**Background**

Workshops that feed cutting tables and machining centres by robot arm or gantry pick up flat steel plates one at a time. The plates are often wet with coolant, and the gripping end is hosed down or dipped. These users need a waterproof lifting electromagnet that hangs from the arm, grips a plate from above and lets it go cleanly. The maker is a small turning and coil-winding shop.

**Goals**

- Breakaway pull of 1,200 N on flat mild steel, to carry 30 kg with a safety factor of about four. Plates are at least 15 mm thick and 120 mm square.
- The same pull with the magnet warm, through rust, scale or paint up to 0.2 mm thick.
- Every plate drops by itself when the current is cut, including the lightest (1.7 kg) with a ground surface.
- The magnet may stay on for a whole shift in air at 40 °C.

**Constraints**

- Supply: 24 V DC, rated 15 W. The carrier's cabinet can only switch it on and off; it can't reverse it.
- Protection IP68, taken as 24 hours under 1 m of water.
- The carrier's flat bracket, 3 to 7 mm thick, covers the back of the magnet. One M10 bolt passes through it on the magnet's axis.
- Up to 110 mm across, and up to 50 mm from bracket to working end. The cable exit may stand out 20 mm at one side.
- Mass up to 2.5 kg.
- Free cable of at least 0.3 m, ending in two separate cores without a plug.
- 2,000 a year, at a factory cost of no more than €45.
- The shop has no annealing furnace, and the budget covers one modest forming tool.

---

**What the plate asks of the magnet**

A 30 kg plate weighs 294 N, so 1,200 N gives a factor of 4.1. The hard cases are at the two ends of the job. When holding, the coil is hot and there may be 0.2 mm of scale under the poles. When releasing, the plate may be ground, so that it closes the magnetic circuit well, and weigh only 17 N. Whatever helps one case tends to hurt the other.

**A round pot, and how big**

A magnet with two straight poles would leave its coil open at the sides. A round pot, with a centre pole inside a steel rim, shields the coil and leaves one ring-shaped opening to seal. It is also mostly lathe work.

Filling the permitted 110 x 50 mm would scale the mass to about 1.96 x 1.21 x 1.25 = 3.0 kg, which is too much. I take 100 x 40 mm. The centre pole is 45 mm across and the rim is 7 mm thick. After edge breaks and the centre hole, the flat faces are about 1,510 and 1,715 mm². A pull of 1,200 N then needs 1.56 mWb, or 1.03 T at the centre and 0.91 T at the rim. The 11 mm base offers π x 45 x 11 = 1,555 mm² at the pole's root, so it carries the flux at about 1.0 T.

A separate core screwed into a cup would be easier to machine, but each 0.05 mm of gap at its joint would cost about 41 ampere-turns. The body is therefore one piece of S235 bar, turned from both ends. The pocket and cable entry are milled, the poles ground and the whole nickel plated. A forging would save chips but would take the tool budget and still need machining nearly everywhere.

**Letting go of a ground plate**

With both poles touching a ground plate, I estimate that the unannealed steel would keep more than 500 N after switch-off. A demagnetising circuit inside the magnet would cure that, but it adds a board to the cost and to the potting. Annealing would have to be bought out.

Instead the centre pole is ground 0.25 mm below the rim. This permanent air gap costs 0.00025 x 1.03 / μ0 = 205 ampere-turns and cuts the residual pull to an estimated 26 to 41 N. That is still more than the lightest plate's 17 N, so a sprung pin in the centre pole pushes the plate off.

The pin stands 1 mm proud of the rim. Its spring, coiled from 1.1 mm stainless wire, gives 15.2 N/mm. Compressed 3.1 mm with the pin out and 4.1 mm with it flush, it pushes with 47 and 62 N. The seal takes about 5 N of that.

**Enough ampere-turns when hot**

The winding space is 19 mm wide, between 48 and 76 mm diameter. It takes 33 slightly nested layers of 43 turns, 1,419 in all, of 0.4 mm wire. The 276 m of wire has 38 ohms, which gives 0.63 A, 15 W and 900 ampere-turns at 24 V.

Warm, the coil draws about 12 W. The surface is about 0.028 m², so at 10 W/m²K the steel rises some 42 K; I allow 55 K for the winding. At 95 °C copper has 1.29 times its cold resistance, which leaves about 695 ampere-turns. With 0.2 mm of scale the gaps are 0.45 mm at the centre and 0.2 mm at the rim, and they need 369 + 145 = 514. The rest serves the steel and the spring's push. Wire of class 155 and class F resin suit the temperature.

The wire sits on a bobbin of glass-filled PBT, which keeps it off the steel and carries two solder terminals. It has flanges, notches and bosses that would be slow to cut, so the one forming tool goes here, as an injection mould. Drafts of 0.5° in the bore and 1° on the flanges let it release.

**Water at the face and at the cable**

A 0.5 mm stainless cover over the whole face would seal it simply. With 0.2 mm of scale, though, each pole would then stand 0.7 mm off, which needs about 1,080 ampere-turns against 695. So black epoxy fills the pocket to 1.3 mm below the rim's face and bonds to both steel walls. The poles stay bare except for their nickel.

The bracket covers the back, so the cable leaves through the rim, in a bought IP68 gland with M10 x 1 thread. The jacket ends inside the resin in the gland's bore, so water can't creep along the cores into the coil. The two 0.5 mm² cores turn up beside the coil and are soldered to the terminals.

The ejector's bore runs in solid steel, apart from the coil. If its seal wears, water reaches the spring but not the winding.

**One hole for pin, spring and bolt**

The pin goes in from behind. Its 5.9 mm nose slides in a 6 mm bore and carries a 4 x 1.2 O-ring. Its collar stops on a cone in the body. The pin is turned from austenitic stainless 303, so that the field doesn't hold it back.

Behind it, a turned brass plug cups the spring. A plug set by depth would have to be adjusted and locked. This one is tightened on a shoulder 8 mm behind the face, which fixes preload and stroke. The pin's stem meets the plug 0.5 mm after the nose is flush, so a knock can't press the spring solid.

The plug and the mounting bolt share one M10 thread, with 19 mm left free behind the plug. An M10 x 20 bolt with a 2.2 mm spring washer enters 14.8 mm through a 3 mm bracket and 10.8 mm through a 7 mm one. At 22 N m it clamps with about 22 / (0.2 x 0.010) = 11 kN.

**Building and servicing it**

The gland goes into the plated body. The cable is fed into the empty pocket and its cores are stood up along the wall. The bobbin gets its terminals, wire and glass tape, then slides over the pole. Its notches pass the cores, and its peg enters a hole in the pocket's floor and fixes its angle. The cores are soldered in the open mouth of the pocket, the coil is tested, and the resin is poured. Once it has set, the rim is wiped clean and the hot-surface label is stuck on.

The greased pin with its O-ring, the spring and the plug follow from behind, with removable sealant on the plug's thread. They can be changed later by taking out the mounting bolt. The potted coil can't be repaired.

**Check against the brief**

- **1,200 N and 30 kg:** to be tested; on clean plate the gap takes 205 of the cold coil's 900 ampere-turns.
- **Warm, through 0.2 mm of scale:** 514 ampere-turns for the gaps against 695; to be tested.
- **Release:** about 57 N of push against an estimated 26 to 41 N; to be tested. A film of coolant also holds a ground plate and isn't in this sum; it must be estimated, and the test done wet as well as dry. Bar varies in coercivity, so this is the margin I watch most.
- **Whole shift at 40 °C:** winding at about 95 °C by estimate; to be tested. The steel can be too hot to touch, at about 40 + 42 = 82 °C, so the rim carries a yellow hot-surface label, a triangle of 25 mm a side. It is of laminated polyester for 120 °C and sits where neither bracket nor plate covers it.
- **24 V, 15 W, on and off only:** met, 15 W cold and less when warm.
- **IP68:** to be tested by immersion.
- **Bracket and bolt:** met from 3 to 7 mm.
- **Size:** met, at 100 mm diameter and 41 mm with the pin out. The gland stands out 17.2 mm.
- **Mass:** met, at an estimated 1.96 kg.
- **Cable:** met, about 0.35 m free.
- **Cost:** not costed, so not shown. Before release, material, machining, plating, bought parts, labour and the mould's share at 2,000 a year must be added up against the €45. Unannealed bar, no electronics, a single mould and the shared thread serve it.

Some trade-offs remain. A loss of power drops the load, so the carrier's emergency stop must leave the magnet on. A power cut or a torn cable would still drop it, so every magnet is supplied with a manual that demands a fence to keep people away from the hanging plate. Sideways it holds only about a quarter of its pull, some 300 N, which leaves no margin for carrying 30 kg on a vertical face, so the manual also demands an arm limited to keep the plate level while it carries. The spring is highly stressed, at about 820 MPa when flush (8 x 62 x 5.2 / (π x 1.1³) x 1.33), so its life also needs a test.

design.py (build123d, millimetres) builds the pieces and their assembly, and ends with product, the parts list, where each made piece names the folder of its shop programs. Its other words: bodies: what moves as one, the first standing still; joins: how the copies of a body hold; joints: a tree, each at 0 in the pose drawn; stops: copies that meet at the end of a range; springs: their two ends; cables: drawn only; order: each copy with the way it comes from, and how far; show: about six seconds of the product at work; stands: false if it is held, hung or bolted down; mounted: what a wall, door or bench holds; part_of: the larger machine; in_place: wound, tied or threaded where it sits; carries: the load of its use; yearly: how many are made in a year; spec: the ratings, loads, sizes and flows of such a product; drives: what moves each axis; tools: tool points with their payload.

FILE: design.py
"""Waterproof lifting electromagnet: 24 V DC, 15 W, 1200 N, with a sprung ejector pin."""
from functools import cache
from math import cos, pi, radians, sin, tan

from build123d import *


# Pieces inside the magnet share its frame: z along the axis, 0 at the outer pole's face; the cable leaves toward +y.

# Body
BODY_D = 100
BODY_H = 40
RIM_CHAMFER = 0.8
POCKET_D = 86
POLE_D = 45
POLE_RECESS = 0.25  # +-0.02; the centre pole is ground back, so that an air gap breaks the residual flux even on a ground load
EDGE_BREAK = 0.3
POCKET_DEPTH = 29  # the base is as wide a flux path as the centre pole
POCKET_FILLET = 0.8
GUIDE_D = 6  # H8
GUIDE_L = 5
STOP_ANGLE = 118  # the collar stops on the drill's cone, which is also a funnel for the pin's seal
GUIDE_MOUTH_D = 6.5  # from here a steeper cone leads the seal into the guide
GUIDE_MOUTH_ANGLE = 60
CHAMBER_D = 7.4  # the pin's collar runs in it
SEAT_Z = 8  # the shoulder that the spring plug is tightened on
THREAD_D = 10  # ISO 261 M10 x 1.5, the mounting thread: 19 is free, and a bolt may enter 10 to 18
THREAD_PITCH = 1.5
THREAD_DEPTH = 28
THREAD_CHAMFER = 0.5
TAP_DRILL_D = THREAD_D - THREAD_PITCH
PEG_AT = (0, -33)  # the bobbin's peg turns its terminals to the cable entry
PEG_HOLE_D = 3.4
PEG_HOLE_DEPTH = 3
ENTRY_Z = 23  # radial tapped hole for the cable gland, clear of the pocket's floor
ENTRY_SEAT_D = 16  # spot face for the gland's O-ring
ENTRY_SEAT_Y = BODY_D / 2 - 0.8
ENTRY_SINK_D = 10.4
ENTRY_DROOP = 17

# Ejector
PIN_D = 5.9
PIN_PROUD = 1
PIN_CHAMFER = 0.3
PIN_CENTRE_D = 1.6  # centre mark in the tip
PIN_CENTRE_ANGLE = 120
COLLAR_D = 7.2
COLLAR_T = 1
STEM_D = 3.8  # guides the spring and stops in the plug
STROKE = PIN_PROUD + 0.5  # past flush, so that the load lies on the outer pole
SPRING_D = 6.3  # 15.2 N/mm: 47 N with the pin out, 62 N flush
SPRING_WIRE = 1.1
SPRING_COILS = 6
SPRING_FREE = 15.1
SPRING_FITTED = 12
SPRING_Z = GUIDE_L + COLLAR_T
SPRING_END = SPRING_Z + SPRING_FITTED
STEM_END = SPRING_END - STROKE

# Pin seal: O-ring 4 x 1.2, squeezed 21% in a groove that it fills to 74%; it stays in the plain guide over the whole stroke
SEAL_BORE = 4
SEAL_CORD = 1.2
SEAL_Z = 1.9
SEAL_GROOVE_D = 4.1
SEAL_GROOVE_W = 1.6

# Spring plug
PLUG_L = 13
PLUG_THREAD_L = 6
PLUG_SKIRT_D = 8.2
PLUG_BORE = 6.6
PLUG_LEAD_IN = 0.3
PLUG_SLOT_W = 1.8
PLUG_SLOT_DEPTH = 1.5
PLUG_END = SEAT_Z + PLUG_L

# Bobbin
BOBBIN_Z = 7
BOBBIN_BORE = POLE_D + 0.4
BARREL_D = 48
FLANGE_D = 84
FLANGE_T = 1.5
FLANGE_DRAFT = 1
BORE_DRAFT = 0.5
ROOT_FILLET = 0.4
BOBBIN_LEAD_IN = 0.5
NOTCH_W = 18  # through both flanges: the way of the cable's cores
NOTCH_Y = 38.5
VENT_D = 6  # notches in the front flange: resin in, air out
VENT_COUNT = 4
LEAD_SLOT_W = 1.2  # in the front flange; the winding's start lies in it, clear of the layers
LEAD_SLOT_Y = BARREL_D / 2 + 0.5
PEG_D = 3
PEG_L = 2
BOSS_W = 2.8  # one for each terminal, on the front flange
BOSS_L = 5
BOSS_H = 2.7
BOSS_Y = 34.5

# Terminals
TERMINAL_D = 1
TERMINAL_L = 10
TERMINAL_GRIP = 4
TERMINAL_HOLE_D = 0.92
TERMINAL_X = 5
TERMINAL_Z = BOBBIN_Z - BOSS_H + BOSS_W / 2

# Winding
WIRE_D = 0.4
WIRE_PITCH = 0.44  # over the enamel
WIRE_BEND = 2
WINDING_D = 76
LAYERS = 33
WINDING_Z = (BOBBIN_Z + FLANGE_T, POCKET_DEPTH - FLANGE_T)
WINDING_W = WINDING_Z[1] - WINDING_Z[0]
WRAP_T = 0.4
WRAP_GAP = (2, 3)  # where the winding's finish comes out between two laps
FINISH_ANGLE = 11
FINISH_Z = 12
VOLTS = 24
TURNS = LAYERS * int(WINDING_W / WIRE_PITCH)  # 1419
WIRE_M = TURNS * pi * (BARREL_D + WINDING_D) / 2000  # 276 m
WIRE_MM2 = pi * WIRE_D**2 / 4
OHMS = 0.0172 * WIRE_M / WIRE_MM2  # 38 ohms: 0.63 A, 900 ampere-turns
# By calculation the warm coil (55 K rise) pulls about 3000 N on a ground plate, and holds the rating and the ejector with the load 0.25 off the outer pole.
# Switched off, unannealed steel (coercivity 300 to 400 A/m) keeps 26 to 41 N on a ground plate; the ejector gives 62 N, less about 5 for its seal.
BREAKAWAY_N = 1200
PAYLOAD_KG = 30  # a quarter of the breakaway force

# Resin
RESIN_LEVEL = 1.3
MENISCUS_W = 2.5

# Hot-surface label, on the rim's side a quarter turn from the cable
LABEL_SIDE = 25
LABEL_CORNER = 2
LABEL_T = 0.2

# Cable gland M10 x 1, IP68, for cable of 3 to 6
GLAND_D = 10
GLAND_PITCH = 1
GLAND_THREAD_L = 7
GLAND_BORE = 6.2
GLAND_KEY = 13
GLAND_HEX_H = 3.5
GLAND_NECK_D = 10.4
GLAND_CAP_D = 14.6
GLAND_CAP_Z = 5.5  # the gland's seal begins here
GLAND_DOME_Z = 12
GLAND_H = 18

# Mounting bolt ISO 4762 M10 x 20 and spring washer DIN 127 B10
BOLT_L = 20
BOLT_HEAD_D = 16
BOLT_HEAD_H = 10
BOLT_KEY = 8
BOLT_KEY_DEPTH = 5.5
BOLT_CHAMFER = 0.6
WASHER_D = 18.1
WASHER_BORE = 10.2
WASHER_T = 2.2
WASHER_GAP = 1
BRACKET_T = 5  # left free for the carrier's bracket, which may be up to 7.5 thick: the bolt enters 12.8, and even with no bracket it clears the plug by 1.2

# Cable
CABLE_D = 4.5
CORE_D = 1.4
CORE_BEND = 5
CORE_Y = 39.9  # the cores rise between the coil and the rim
JACKET_END = CORE_Y + CORE_BEND  # in the resin that fills the gland's bore

# The cable's hank, in the product's frame
TIE_AT = (22, 100, 17)
TIE_YAW = 5
TIE_D = 1.4
STRAND = 2.3  # from the middle of the tie to each of the four strands, across and up
# The tie's two twisted ends are given from its middle.
TIE_ENDS = [[(-4, -4.8, 0), (-5.2, -5.4, 1.1), (-6.6, -5.2, 0.4), (-6.8, -4.2, -2.2), (-7.3, -3.2, -6), (-10, -3.8, -17.5)],
            [(-5, -3.5, 0), (-5.9, -4.7, -0.5), (-5.8, -6.3, 0.3), (-3.5, -6.3, 2), (0, -5.4, 2.5), (4, -4.8, 4)]]
# The loops are tied for packing, at about 8 radius; in service the cable is laid with 14 or more.
LEAD_OUT = [(24.5, 76, 26), (26.5, 88, 21.5)]
UPPER_LOOP = [(32, 113.5, 14.5), (39, 125.5, 9.5), (32.5, 136.5, 11), (21.5, 134, 15.5), (19, 114, 19)]
NEAR_LOOP = [(22, 89.5, 19), (26.5, 82, 17), (27, 66.5, 16), (17, 60.5, 17.5), (8.5, 65, 17), (4.5, 72.5, 19), (13, 88, 17)]
LOWER_LOOP = [(16, 112.5, 15), (17.5, 131.5, 11.5), (25, 133, 8.5), (32.5, 126, 8), (29, 113, 11)]
TAIL = [(28, 92.5, 15), (36, 84, 14.5), (42, 78, 14)]
STRIPPED_L = 20  # the jacket is stripped so far for the carrier's terminals

# Places
MAGNET = Pos(0, 0, BODY_D / 2) * Rot(-ENTRY_DROOP, 0, 0) * Rot(0, 90, 0)
GLAND_PLACE = Pos(0, ENTRY_SEAT_Y, ENTRY_Z) * Rot(-90, 0, 0)
TERMINAL_PLACES = [Pos(side * TERMINAL_X, BOSS_Y - TERMINAL_GRIP, TERMINAL_Z) * Rot(-90, 0, 0) for side in (-1, 1)]
TIE_PLACE = Pos(TIE_AT) * Rot(0, 0, TIE_YAW) * Rot(90, 0, 0)
ON_BASE = (Align.CENTER, Align.CENTER, Align.MIN)


def rim(part, d, z):
    """The round edge of diameter d at height z."""
    return [e for e in part.edges().filter_by(GeomType.CIRCLE) if abs(e.radius - d / 2) < 1e-3 and abs(e.arc_center.Z - z) < 1e-3]


def stop_z(d):
    """The height of the collar's stop cone at diameter d."""
    return GUIDE_L - (COLLAR_D - d) / 2 / tan(radians(STOP_ANGLE / 2))


def between_flanges(d0, d1):
    """The half section of the room between the bobbin's drafted flanges, from diameter d0 to d1."""
    lean0, lean1 = ((d - BARREL_D) / 2 * tan(radians(FLANGE_DRAFT)) for d in (d0, d1))
    front, rear = WINDING_Z
    return [(d0 / 2, front - lean0), (d1 / 2, front - lean1), (d1 / 2, rear + lean1), (d0 / 2, rear + lean0)]


def placed(place, way):
    """A wire's way, as points with directions, moved to a place."""
    return [((place * Pos(p)).position, (place * Pos(d)).position - place.position) for p, d in way]


def core_way(side):
    """A core from the end of the jacket, up beside the coil and through the flange's notch, to its terminal."""
    x = side * (CORE_D / 2 + 0.1)
    bend = [(Vector(x, JACKET_END - CORE_BEND * sin(a), ENTRY_Z - CORE_BEND * (1 - cos(a))), Vector(0, -cos(a), -sin(a))) for a in (0, pi / 4, pi / 2)]
    return [*bend, (Vector(side * TERMINAL_X, CORE_Y, TERMINAL_Z + TERMINAL_D / 4), Vector(0, 0, -1))]


def lead_way(side):
    """From its terminal, the winding's start (side -1) down the flange's slot, or its finish (side 1) through the notch and the wrap."""
    if side > 0:
        terminal = (Vector(TERMINAL_X, NOTCH_Y + WIRE_D * 3 / 4, TERMINAL_Z), Vector(1, 0, 0))
        finish = placed(Rot(0, 0, -FINISH_ANGLE), [((0, WINDING_D / 2, FINISH_Z + 1), (0, -0.3, 1))])[0]
        return [terminal, (Vector(finish[0].X, terminal[0].Y, BOBBIN_Z + FLANGE_T * 2 / 3), Vector(0, 0, 1)), finish]
    y, z = NOTCH_Y - 1, BOBBIN_Z + WIRE_D
    return [(Vector(-TERMINAL_X, y, TERMINAL_Z), Vector(1, 0, 0)),
            (Vector(0, BOSS_Y - 1, TERMINAL_Z), Vector(0, -1, 0)),
            (Vector(0, LEAD_SLOT_Y + WIRE_D + WIRE_BEND, z), Vector(0, -1, 0)),
            (Vector(0, LEAD_SLOT_Y + WIRE_D, z + WIRE_BEND), Vector(0, 0, 1))]


def path_of(way):
    return Edge.make_spline([p for p, _ in way], tangents=[d.normalized() for _, d in way], scale=False)


@cache
def make_body():
    """Cup and centre pole in one piece."""
    with BuildPart() as body:
        Cylinder(BODY_D / 2, BODY_H, align=ON_BASE)
        chamfer(body.edges().filter_by(GeomType.CIRCLE), RIM_CHAMFER)
        # coil pocket
        with BuildSketch():
            Circle(POCKET_D / 2)
            Circle(POLE_D / 2, mode=Mode.SUBTRACT)
        extrude(amount=POCKET_DEPTH, mode=Mode.SUBTRACT)
        fillet(rim(body, POCKET_D, POCKET_DEPTH) + rim(body, POLE_D, POCKET_DEPTH), POCKET_FILLET)
        # air gap at the centre pole
        with BuildSketch():
            Circle(POLE_D / 2)
        extrude(amount=POLE_RECESS, mode=Mode.SUBTRACT)
        # pin guide, collar chamber, plug seat and mounting thread
        with Locations((0, 0, BODY_H)):
            Hole(CHAMBER_D / 2, BODY_H - stop_z(CHAMBER_D))
            Hole(TAP_DRILL_D / 2, BODY_H - SEAT_Z)
            Hole(THREAD_D / 2, THREAD_DEPTH)
        for d, angle in ((CHAMBER_D, STOP_ANGLE), (GUIDE_MOUTH_D, GUIDE_MOUTH_ANGLE)):
            with Locations((0, 0, stop_z(d))):
                CounterSinkHole(GUIDE_D / 2, d / 2, GUIDE_L, angle)
        chamfer(rim(body, THREAD_D, BODY_H), THREAD_CHAMFER)
        chamfer(rim(body, POCKET_D, 0) + rim(body, POLE_D, POLE_RECESS) + rim(body, GUIDE_D, POLE_RECESS), EDGE_BREAK)
        # hole for the bobbin's peg
        with BuildSketch(Plane.XY.offset(POCKET_DEPTH)):
            with Locations(PEG_AT):
                Circle(PEG_HOLE_D / 2)
        extrude(amount=PEG_HOLE_DEPTH, mode=Mode.SUBTRACT)
        # cable entry
        with Locations(GLAND_PLACE):
            Cylinder(ENTRY_SEAT_D / 2, GLAND_HEX_H, align=ON_BASE, mode=Mode.SUBTRACT)
            CounterSinkHole(GLAND_D / 2, ENTRY_SINK_D / 2, BODY_D - POCKET_D, 90)
    return body.part


@cache
def make_ejector_pin():
    """Austenitic, so that the field doesn't hold it back."""
    with BuildPart() as pin:
        for d, start, end in ((PIN_D, -PIN_PROUD, GUIDE_L), (COLLAR_D, GUIDE_L, SPRING_Z), (STEM_D, SPRING_Z, STEM_END)):
            with BuildSketch(Plane.XY.offset(start)):
                Circle(d / 2)
            extrude(amount=end - start)
        chamfer(rim(pin, PIN_D, -PIN_PROUD) + rim(pin, STEM_D, STEM_END), PIN_CHAMFER)
        # stop cone
        with Locations((0, 0, stop_z(PIN_D))):
            Cone(PIN_D / 2, COLLAR_D / 2, GUIDE_L - stop_z(PIN_D), align=ON_BASE)
        # seal groove
        with BuildSketch(Plane.XY.offset(SEAL_Z)):
            Circle(PIN_D / 2)
            Circle(SEAL_GROOVE_D / 2, mode=Mode.SUBTRACT)
        extrude(amount=SEAL_GROOVE_W / 2, both=True, mode=Mode.SUBTRACT)
        # centre mark
        with Locations((0, 0, -PIN_PROUD)):
            Cone(PIN_CENTRE_D / 2, 0, PIN_CENTRE_D / 2 / tan(radians(PIN_CENTRE_ANGLE / 2)), align=ON_BASE, mode=Mode.SUBTRACT)
    return pin.part


@cache
def make_pin_seal():
    """Keeps water and iron fines out of the guide and the spring's room, and the grease in."""
    with BuildPart() as seal:
        Torus((SEAL_BORE + SEAL_CORD) / 2, SEAL_CORD / 2)
    return seal.part


@cache
def make_ejector_spring():
    with BuildPart() as spring:
        with BuildSketch():
            Circle(SPRING_D / 2)
            Circle(SPRING_D / 2 - SPRING_WIRE, mode=Mode.SUBTRACT)
        extrude(amount=SPRING_FITTED)
    return spring.part


@cache
def make_spring_plug():
    """A cup for the spring. Its skirt is tightened on the body's shoulder, which fixes preload and stroke."""
    thread_z, lead = PLUG_END - PLUG_THREAD_L, (THREAD_D - PLUG_SKIRT_D) / 2
    with BuildPart() as plug:
        with BuildSketch(Plane.XY.offset(thread_z)):
            Circle(THREAD_D / 2)
        extrude(amount=PLUG_THREAD_L)
        chamfer(plug.edges().filter_by(GeomType.CIRCLE), lead)
        # skirt and spring bore
        with Locations((0, 0, SEAT_Z)):
            Cylinder(PLUG_SKIRT_D / 2, thread_z - SEAT_Z, align=ON_BASE)
            Cylinder(PLUG_BORE / 2, SPRING_END - SEAT_Z, align=ON_BASE, mode=Mode.SUBTRACT)
        chamfer(rim(plug, PLUG_BORE, SEAT_Z), PLUG_LEAD_IN)
        # screwdriver slot
        with BuildSketch(Plane.XY.offset(PLUG_END)):
            Rectangle(2 * THREAD_D, PLUG_SLOT_W)
        extrude(amount=-PLUG_SLOT_DEPTH, mode=Mode.SUBTRACT)
    return plug.part


@cache
def make_bobbin():
    rear_bore = BOBBIN_BORE + 2 * (POCKET_DEPTH - BOBBIN_Z) * tan(radians(BORE_DRAFT))
    with BuildPart() as bobbin:
        with BuildSketch(Plane.XZ):
            Polygon((BOBBIN_BORE / 2, BOBBIN_Z), (FLANGE_D / 2, BOBBIN_Z), (FLANGE_D / 2, POCKET_DEPTH), (rear_bore / 2, POCKET_DEPTH), align=None)
            Polygon(*between_flanges(BARREL_D, FLANGE_D), align=None, mode=Mode.SUBTRACT)
        revolve(axis=Axis.Z)
        fillet([e for z in WINDING_Z for e in rim(bobbin, BARREL_D, z)], ROOT_FILLET)
        chamfer(rim(bobbin, rear_bore, POCKET_DEPTH), BOBBIN_LEAD_IN)
        # cable notch
        with BuildSketch(Plane.XY.offset(BOBBIN_Z)):
            with Locations((0, NOTCH_Y)):
                RectangleRounded(NOTCH_W, NOTCH_W, FLANGE_T, align=(Align.CENTER, Align.MIN))
        extrude(amount=POCKET_DEPTH - BOBBIN_Z, mode=Mode.SUBTRACT)
        # vents and lead slot
        with BuildSketch(Plane.XY.offset(BOBBIN_Z)):
            with PolarLocations(FLANGE_D / 2, VENT_COUNT, 180 / VENT_COUNT):
                Circle(VENT_D / 2)
            with Locations((0, LEAD_SLOT_Y)):
                Rectangle(LEAD_SLOT_W, FLANGE_D / 2, align=(Align.CENTER, Align.MIN))
        extrude(amount=FLANGE_T, mode=Mode.SUBTRACT)
        # terminal bosses
        with BuildSketch(Plane.XY.offset(BOBBIN_Z)):
            with Locations((-TERMINAL_X, BOSS_Y), (TERMINAL_X, BOSS_Y)):
                Rectangle(BOSS_W, BOSS_L, align=(Align.CENTER, Align.MAX))
        extrude(amount=-BOSS_H)
        with Locations(*TERMINAL_PLACES):
            Cylinder(TERMINAL_HOLE_D / 2, TERMINAL_GRIP, align=ON_BASE, mode=Mode.SUBTRACT)
        # peg
        with BuildSketch(Plane.XY.offset(POCKET_DEPTH)):
            with Locations(PEG_AT):
                Circle(PEG_D / 2)
        extrude(amount=PEG_L)
        chamfer(rim(bobbin, PEG_D, POCKET_DEPTH + PEG_L), BOBBIN_LEAD_IN)
    return bobbin.part


@cache
def make_winding():
    with BuildPart() as winding:
        with BuildSketch(Plane.XZ):
            Polygon(*between_flanges(BARREL_D, WINDING_D), align=None)
        revolve(axis=Axis.Z)
        fillet([e for z in WINDING_Z for e in rim(winding, BARREL_D, z)], ROOT_FILLET)
    return winding.part


@cache
def make_coil_wrap():
    with BuildPart() as wrap:
        with BuildSketch(Plane.XZ):
            Polygon(*between_flanges(WINDING_D, WINDING_D + 2 * WRAP_T), align=None)
        revolve(axis=Axis.Z)
        with Locations(Rot(0, 0, -FINISH_ANGLE) * Pos(0, WINDING_D / 2, FINISH_Z)):
            Box(WRAP_GAP[0], 4 * WRAP_T, WRAP_GAP[1], mode=Mode.SUBTRACT)
    return wrap.part


@cache
def make_terminal():
    """A winding's end is wrapped on it and a core hooked round it; both are soldered. The knurl in the boss isn't drawn"""
    with BuildPart() as terminal:
        Cylinder(TERMINAL_D / 2, TERMINAL_L, align=ON_BASE)
        chamfer(rim(terminal, TERMINAL_D, 0), TERMINAL_D / 4)
    return terminal.part


@cache
def make_cable_gland():
    """As tightened: the seal in its cap grips the jacket, and its own O-ring lies on the spot face."""
    with BuildPart() as gland:
        with BuildSketch(Plane.XZ):
            with BuildLine():
                side = Polyline((GLAND_NECK_D / 2, GLAND_H), (CABLE_D / 2, GLAND_H), (CABLE_D / 2, GLAND_CAP_Z), (GLAND_BORE / 2, GLAND_CAP_Z),
                                (GLAND_BORE / 2, -GLAND_THREAD_L), (GLAND_D / 2, -GLAND_THREAD_L), (GLAND_D / 2, 0), (GLAND_NECK_D / 2, 0),
                                (GLAND_NECK_D / 2, GLAND_CAP_Z), (GLAND_CAP_D / 2, GLAND_CAP_Z), (GLAND_CAP_D / 2, GLAND_DOME_Z))
                TangentArc(side @ 1, side @ 0, tangent=(0, 1))
            make_face()
        revolve(axis=Axis.Z)
        with BuildSketch():
            RegularPolygon(GLAND_KEY / 2, 6, major_radius=False)
            Circle(GLAND_BORE / 2, mode=Mode.SUBTRACT)
        extrude(amount=GLAND_HEX_H)
        # flats of the cap
        with BuildSketch(Plane.XY.offset(GLAND_CAP_Z)):
            Circle(GLAND_CAP_D)
            RegularPolygon(GLAND_KEY / 2, 6, major_radius=False, mode=Mode.SUBTRACT)
        extrude(amount=GLAND_H, mode=Mode.SUBTRACT)
        chamfer(rim(gland, GLAND_D, -GLAND_THREAD_L) + rim(gland, GLAND_BORE, -GLAND_THREAD_L), GLAND_PITCH / 2)
    return gland.part


@cache
def make_potting():
    """Resin as it sets: it fills the pocket round all that lies there and the gland up to its seal, and climbs both walls."""
    inner, outer = POLE_D / 2, POCKET_D / 2
    buried = [make_bobbin(), make_winding(), make_coil_wrap(), GLAND_PLACE * make_cable_gland(), *[place * make_terminal() for place in TERMINAL_PLACES]]
    wires = [(CORE_D, path_of(core_way(side))) for side in (-1, 1)] + [(WIRE_D, path_of(lead_way(side))) for side in (-1, 1)]
    with BuildPart() as potting:
        with BuildSketch(Plane.XZ) as section:
            with BuildLine():
                level = Line((inner + MENISCUS_W, RESIN_LEVEL), (outer - MENISCUS_W, RESIN_LEVEL))
                TangentArc(level @ 0, (inner, POLE_RECESS + EDGE_BREAK), tangent=(-1, 0))
                TangentArc(level @ 1, (outer, EDGE_BREAK), tangent=(1, 0))
                Polyline((inner, POLE_RECESS + EDGE_BREAK), (inner, POCKET_DEPTH), (outer, POCKET_DEPTH), (outer, EDGE_BREAK))
            make_face()
            fillet(section.vertices().group_by(Axis.Y)[-1], POCKET_FILLET)
        revolve(axis=Axis.Z)
        with Locations(GLAND_PLACE * Pos(0, 0, -GLAND_THREAD_L)):
            Cylinder(GLAND_BORE / 2, GLAND_THREAD_L + GLAND_CAP_Z, align=ON_BASE)
        # none enters the terminals' holes
        with Locations(*TERMINAL_PLACES):
            Cylinder(TERMINAL_D / 2, TERMINAL_GRIP, align=ON_BASE, mode=Mode.SUBTRACT)
        for piece in buried:
            add(piece, mode=Mode.SUBTRACT)
        # the jacket, the cores and the winding's ends
        with BuildSketch(Plane((0, JACKET_END, ENTRY_Z), z_dir=(0, 1, 0))):
            Circle(CABLE_D / 2)
        extrude(amount=GLAND_H, mode=Mode.SUBTRACT)
        for d, path in wires:
            with BuildSketch(Plane(path @ 0, z_dir=path % 0)):
                Circle(d / 2 + 0.05)
            sweep(path=path, mode=Mode.SUBTRACT)
    return potting.part


@cache
def make_warning_label():
    """A triangle bent round the rim, with its point toward the bracket. Its print isn't drawn."""
    height = LABEL_SIDE * cos(radians(30))
    low = (BODY_H - height) / 2
    with BuildPart() as label:
        with BuildSketch(Plane.YZ) as outline:
            Polygon((-LABEL_SIDE / 2, low), (LABEL_SIDE / 2, low), (0, low + height), align=None)
            fillet(outline.vertices(), LABEL_CORNER)
        extrude(amount=-BODY_D)
        # only the skin on the rim stays
        Cylinder(BODY_D / 2, BODY_H, align=ON_BASE, mode=Mode.SUBTRACT)
        with BuildSketch():
            Circle(2 * BODY_D)
            Circle(BODY_D / 2 + LABEL_T, mode=Mode.SUBTRACT)
        extrude(amount=BODY_H, mode=Mode.SUBTRACT)
    return label.part


@cache
def make_mounting_bolt():
    with BuildPart() as bolt:
        Cylinder(BOLT_HEAD_D / 2, BOLT_HEAD_H, align=ON_BASE)
        with BuildSketch():
            Circle(THREAD_D / 2)
        extrude(amount=-BOLT_L)
        chamfer(rim(bolt, BOLT_HEAD_D, BOLT_HEAD_H) + rim(bolt, THREAD_D, -BOLT_L), BOLT_CHAMFER)
        with BuildSketch(Plane.XY.offset(BOLT_HEAD_H)):
            RegularPolygon(BOLT_KEY / 2, 6, major_radius=False)
        extrude(amount=-BOLT_KEY_DEPTH, mode=Mode.SUBTRACT)
    return bolt.part


@cache
def make_lock_washer():
    """Pressed flat, as under the tightened bolt."""
    with BuildPart() as washer:
        with BuildSketch():
            Circle(WASHER_D / 2)
            Circle(WASHER_BORE / 2, mode=Mode.SUBTRACT)
            Rectangle(WASHER_D, WASHER_GAP, align=(Align.MIN, Align.CENTER), mode=Mode.SUBTRACT)
        extrude(amount=WASHER_T)
    return washer.part


@cache
def make_hank_tie():
    """Covered wire, twisted round the four strands of the hank."""
    bend = (CABLE_D + TIE_D) / 2
    half = STRAND + bend
    with BuildPart() as tie:
        with BuildLine() as loop:
            FilletPolyline((-half, -half), (half, -half), (half, half), (-half, half), radius=bend, close=True)
        path = loop.wire()
        with BuildSketch(Plane(path @ 0, z_dir=path % 0)):
            Circle(TIE_D / 2)
        sweep(path=path)
        for points in TIE_ENDS:
            end = Edge.make_spline([Vector(p) for p in points])
            with BuildSketch(Plane(end @ 0, z_dir=end % 0)):
                Circle(TIE_D / 2 - 0.1)  # the ends are a little thinner than the loop
            sweep(path=end)
    return tie.part


def cable_way():
    """The cable from its end in the resin, out through the gland, and four times through the tie."""
    strand = lambda across, up: (TIE_PLACE * Pos(across * STRAND, up * STRAND, 0)).position
    inside, nose = placed(MAGNET, [((0, y, ENTRY_Z), (0, 1, 0)) for y in (JACKET_END, ENTRY_SEAT_Y + GLAND_H)])
    points = [Vector(p) for p in (*LEAD_OUT, strand(1, 1), *UPPER_LOOP, strand(-1, 1), *NEAR_LOOP, strand(-1, -1), *LOWER_LOOP, strand(1, -1), *TAIL)]
    hank = Edge.make_spline([nose[0], *points], tangents=[nose[1], (points[-1] - points[-2]).normalized()], scale=False)
    return [inside, nose, *[(p, hank.tangent_at(p)) for p in points]]


def stripped_way(side):
    """A core at the cable's free end."""
    end, ahead = cable_way()[-1]
    across = ahead.cross(Vector(0, 0, 1)).normalized() * side
    return [(end + across * CORE_D / 2, ahead), (end + ahead * STRIPPED_L + across * 2 * CORE_D, ahead)]


def cable(d, finish, way):
    return {"d": d, "finish": finish, "through": [["magnet", list(p), list(v.normalized())] for p, v in way]}


def on_axis(z):
    return [z, 0, BODY_D / 2]


if __name__ == "__main__":
    assembly = Compound(children=[
        MAGNET * make_body(),  # Body-1
        MAGNET * make_bobbin(),  # Bobbin-1
        MAGNET * make_winding(),  # Winding-1
        MAGNET * make_coil_wrap(),  # Coil wrap-1
        *[MAGNET * place * make_terminal() for place in TERMINAL_PLACES],  # Terminal
        MAGNET * GLAND_PLACE * make_cable_gland(),  # Cable gland-1
        MAGNET * make_potting(),  # Potting-1
        MAGNET * make_ejector_pin(),  # Ejector pin-1
        MAGNET * Pos(0, 0, SEAL_Z) * make_pin_seal(),  # Pin seal-1
        MAGNET * Pos(0, 0, SPRING_Z) * make_ejector_spring(),  # Ejector spring-1
        MAGNET * make_spring_plug(),  # Spring plug-1
        MAGNET * make_warning_label(),  # Warning label-1
        MAGNET * Pos(0, 0, BODY_H + BRACKET_T) * make_lock_washer(),  # Lock washer-1
        MAGNET * Pos(0, 0, BODY_H + BRACKET_T + WASHER_T) * make_mounting_bolt(),  # Mounting bolt-1
        TIE_PLACE * make_hank_tie(),  # Hank tie-1
    ])

FRONT, BACK = [-1, 0, 0], [1, 0, 0]
OUTWARD = [0, cos(radians(ENTRY_DROOP)), -sin(radians(ENTRY_DROOP))]
LABEL_WAY = [0, sin(radians(ENTRY_DROOP)), cos(radians(ENTRY_DROOP))]

product = {
    "name": "Waterproof lifting electromagnet",
    "yearly": 2000,
    "pieces": {
        # Low-carbon bar as sold, with no anneal; its mirror finish is nickel on polished steel
        "Body": {"folder": "body", "material": "mild steel S235", "finish": "chrome",
                 "threads": [{"male": False, "d": THREAD_D, "pitch": THREAD_PITCH, "from": [0, 0, BODY_H], "to": [0, 0, BODY_H - THREAD_DEPTH]},
                             {"male": False, "d": GLAND_D, "pitch": GLAND_PITCH, "from": [0, ENTRY_SEAT_Y, ENTRY_Z], "to": [0, POCKET_D / 2, ENTRY_Z]}]},
        "Bobbin": {"folder": "bobbin", "material": "PBT-GF30", "finish": "white plastic"},
        "Winding": {"bought": f"enamelled copper wire {WIRE_D} mm, class 155, {WIRE_M:.0f} m off the reel: {TURNS} turns, 24 V 15 W",
                    "material": "copper", "finish": "copper", "grams": round(WIRE_M * WIRE_MM2 * 8.96)},
        "Coil wrap": {"bought": f"glass-cloth adhesive tape {WINDING_W:g} x 0.13, class F, three layers", "material": "fabric", "finish": "#e6dfc4 plastic", "grams": 3},
        "Terminal": {"bought": f"knurled press-in solder pin {TERMINAL_D} x {TERMINAL_L}, tinned brass", "material": "brass C260", "finish": "tin", "grams": 0.07},
        "Cable gland": {"bought": f"GLAND M{GLAND_D}", "material": "brass C360", "finish": "nickel"},
        "Potting": {"bought": "two-part filled epoxy potting resin, black, class F", "material": "epoxy resin", "finish": "black plastic", "grams": 74},
        "Ejector pin": {"folder": "ejector_pin", "material": "stainless steel 303", "finish": "stainless steel"},
        "Pin seal": {"bought": f"ORING {SEAL_BORE}x{SEAL_CORD}", "material": "rubber NBR", "finish": "black rubber"},
        "Ejector spring": {"folder": "ejector_spring", "material": "stainless steel 304", "finish": "stainless steel"},
        "Spring plug": {"folder": "spring_plug", "material": "brass C360", "finish": "brass",
                        "threads": [{"male": True, "d": THREAD_D, "pitch": THREAD_PITCH, "from": [0, 0, PLUG_END], "to": [0, 0, PLUG_END - PLUG_THREAD_L]}]},
        "Warning label": {"bought": f"hot-surface warning label, yellow triangle {LABEL_SIDE} mm, laminated polyester, for 120 C",
                          "material": "PET", "finish": "#f9c700 plastic", "grams": 0.1},
        "Lock washer": {"bought": "DIN 127 B10 spring lock washer", "material": "stainless spring steel 301", "finish": "stainless steel", "grams": 3},
        "Mounting bolt": {"bought": f"ISO4762 M{THREAD_D}x{BOLT_L}", "material": "stainless steel 304", "finish": "stainless steel"},  # A2-70, 22 N m
        "Hank tie": {"bought": "twist tie, plastic-covered wire 1.4 x 100", "material": "PVC", "finish": "black plastic", "grams": 0.3},  # PVC on a steel core
    },
    "bodies": {"magnet": ["Body-1"], "pin": ["Ejector pin-1", "Pin seal-1"]},
    "joins": [
        ["Winding-1", "Bobbin-1", "linked"],
        ["Coil wrap-1", "Winding-1", "glue"],
        ["Warning label-1", "Body-1", "glue"],
        *[["Potting-1", copy, "glue"] for copy in ("Body-1", "Bobbin-1", "Coil wrap-1")],
        *[[copy, "Bobbin-1", "press"] for copy in ("Terminal-1", "Terminal-2")],
    ],
    "joints": [{"name": "ejector", "type": "slide", "on": "magnet", "moves": "pin", "at": on_axis(GUIDE_L / 2), "axis": BACK, "range": [0, STROKE]}],
    "stops": [{"joint": "ejector", "at": 0, "between": ["Ejector pin-1", "Body-1"]},
              {"joint": "ejector", "at": STROKE, "between": ["Ejector pin-1", "Spring plug-1"]}],
    "springs": [{"copy": "Ejector spring-1", "from": ["magnet", on_axis(SPRING_END)], "to": ["pin", on_axis(SPRING_Z)]}],
    # One rail: 24 V DC, 0.63 A, from the carrier's cabinet, which holds the fuse, the relay and the suppressor.
    # Its only load is the coil: red core, Terminal-1, start of the winding, finish of the winding, Terminal-2, black core.
    # The cable has 2 x 0.5 mm2. There is no motor, brake, encoder or sensor; the carrier's stop button leaves the magnet on.
    "cables": [
        cable(CABLE_D, "black rubber", cable_way()),
        *[cable(CORE_D, finish, way) for side, finish in ((-1, "red plastic"), (1, "black plastic")) for way in (placed(MAGNET, core_way(side)), stripped_way(side))],
        *[cable(WIRE_D, "copper", placed(MAGNET, lead_way(side))) for side in (-1, 1)],
    ],
    "order": [
        {"put": ["Body-1"]},
        # The cable goes through the gland into the empty pocket, the cap is tightened, and the cores are stood up along the wall.
        {"put": ["Cable gland-1"], "from": OUTWARD, "travel": 20},
        {"group": "coil", "steps": [
            {"put": ["Bobbin-1"]},
            {"put": ["Terminal-1", "Terminal-2"], "from": OUTWARD, "travel": 20},
            {"put": ["Winding-1"], "in_place": "wound"},
            {"put": ["Coil wrap-1"], "in_place": "wound"}]},
        # The notches pass down over the cores and the peg enters its hole; the cores are then soldered to the terminals, in the open mouth of the pocket.
        {"put": ["@coil"], "from": FRONT, "travel": BODY_H},
        {"put": ["Potting-1"], "in_place": "poured"},
        {"put": ["Warning label-1"], "from": LABEL_WAY, "travel": 20},  # on the wiped rim, before any grease is about
        {"group": "ejector", "steps": [{"put": ["Ejector pin-1"]}, {"put": ["Pin seal-1"], "from": FRONT, "travel": 10}]},
        {"put": ["@ejector"], "from": BACK, "travel": 45},  # greased
        {"put": ["Ejector spring-1"], "from": BACK, "travel": 60},
        {"put": ["Spring plug-1"], "from": BACK, "travel": 65},  # 2 N m, with removable thread sealant
        {"group": "bolt", "steps": [{"put": ["Mounting bolt-1"]}, {"put": ["Lock washer-1"], "from": FRONT, "travel": 25}]},
        {"put": ["@bolt"], "from": BACK, "travel": 80},
        {"put": ["Hank tie-1"], "in_place": "tied"},
    ],
    "show": 2 * [{"move": {"ejector": PIN_PROUD}, "seconds": 0.8}, {"move": {"ejector": PIN_PROUD}, "seconds": 1.2},
                 {"move": {"ejector": 0}, "seconds": 0.3}, {"move": {"ejector": 0}, "seconds": 0.7}],
    "drives": [],  # no driven axis: the load and the spring move the ejector
    "tools": [{"on": "Body-1", "at": on_axis(0), "payload_kg": PAYLOAD_KG}],
    "carries": [{"on": ["Body-1"], "newtons": BREAKAWAY_N, "way": FRONT}],
    "stands": False,
    "mounted": ["Body-1", "Lock washer-1"],  # the bolt clamps the carrier's bracket, which isn't drawn, between these two
    "part_of": "robot arm or gantry",
    "spec": {"grams": 1960, "volts": VOLTS, "watts": round(VOLTS**2 / OHMS), "ip": 68, "mates": [["Body-1", f"M{THREAD_D}"]],
             "loads": [{"on": "Body-1", "newtons": BREAKAWAY_N, "way": FRONT, "at": on_axis(0)}]},
}
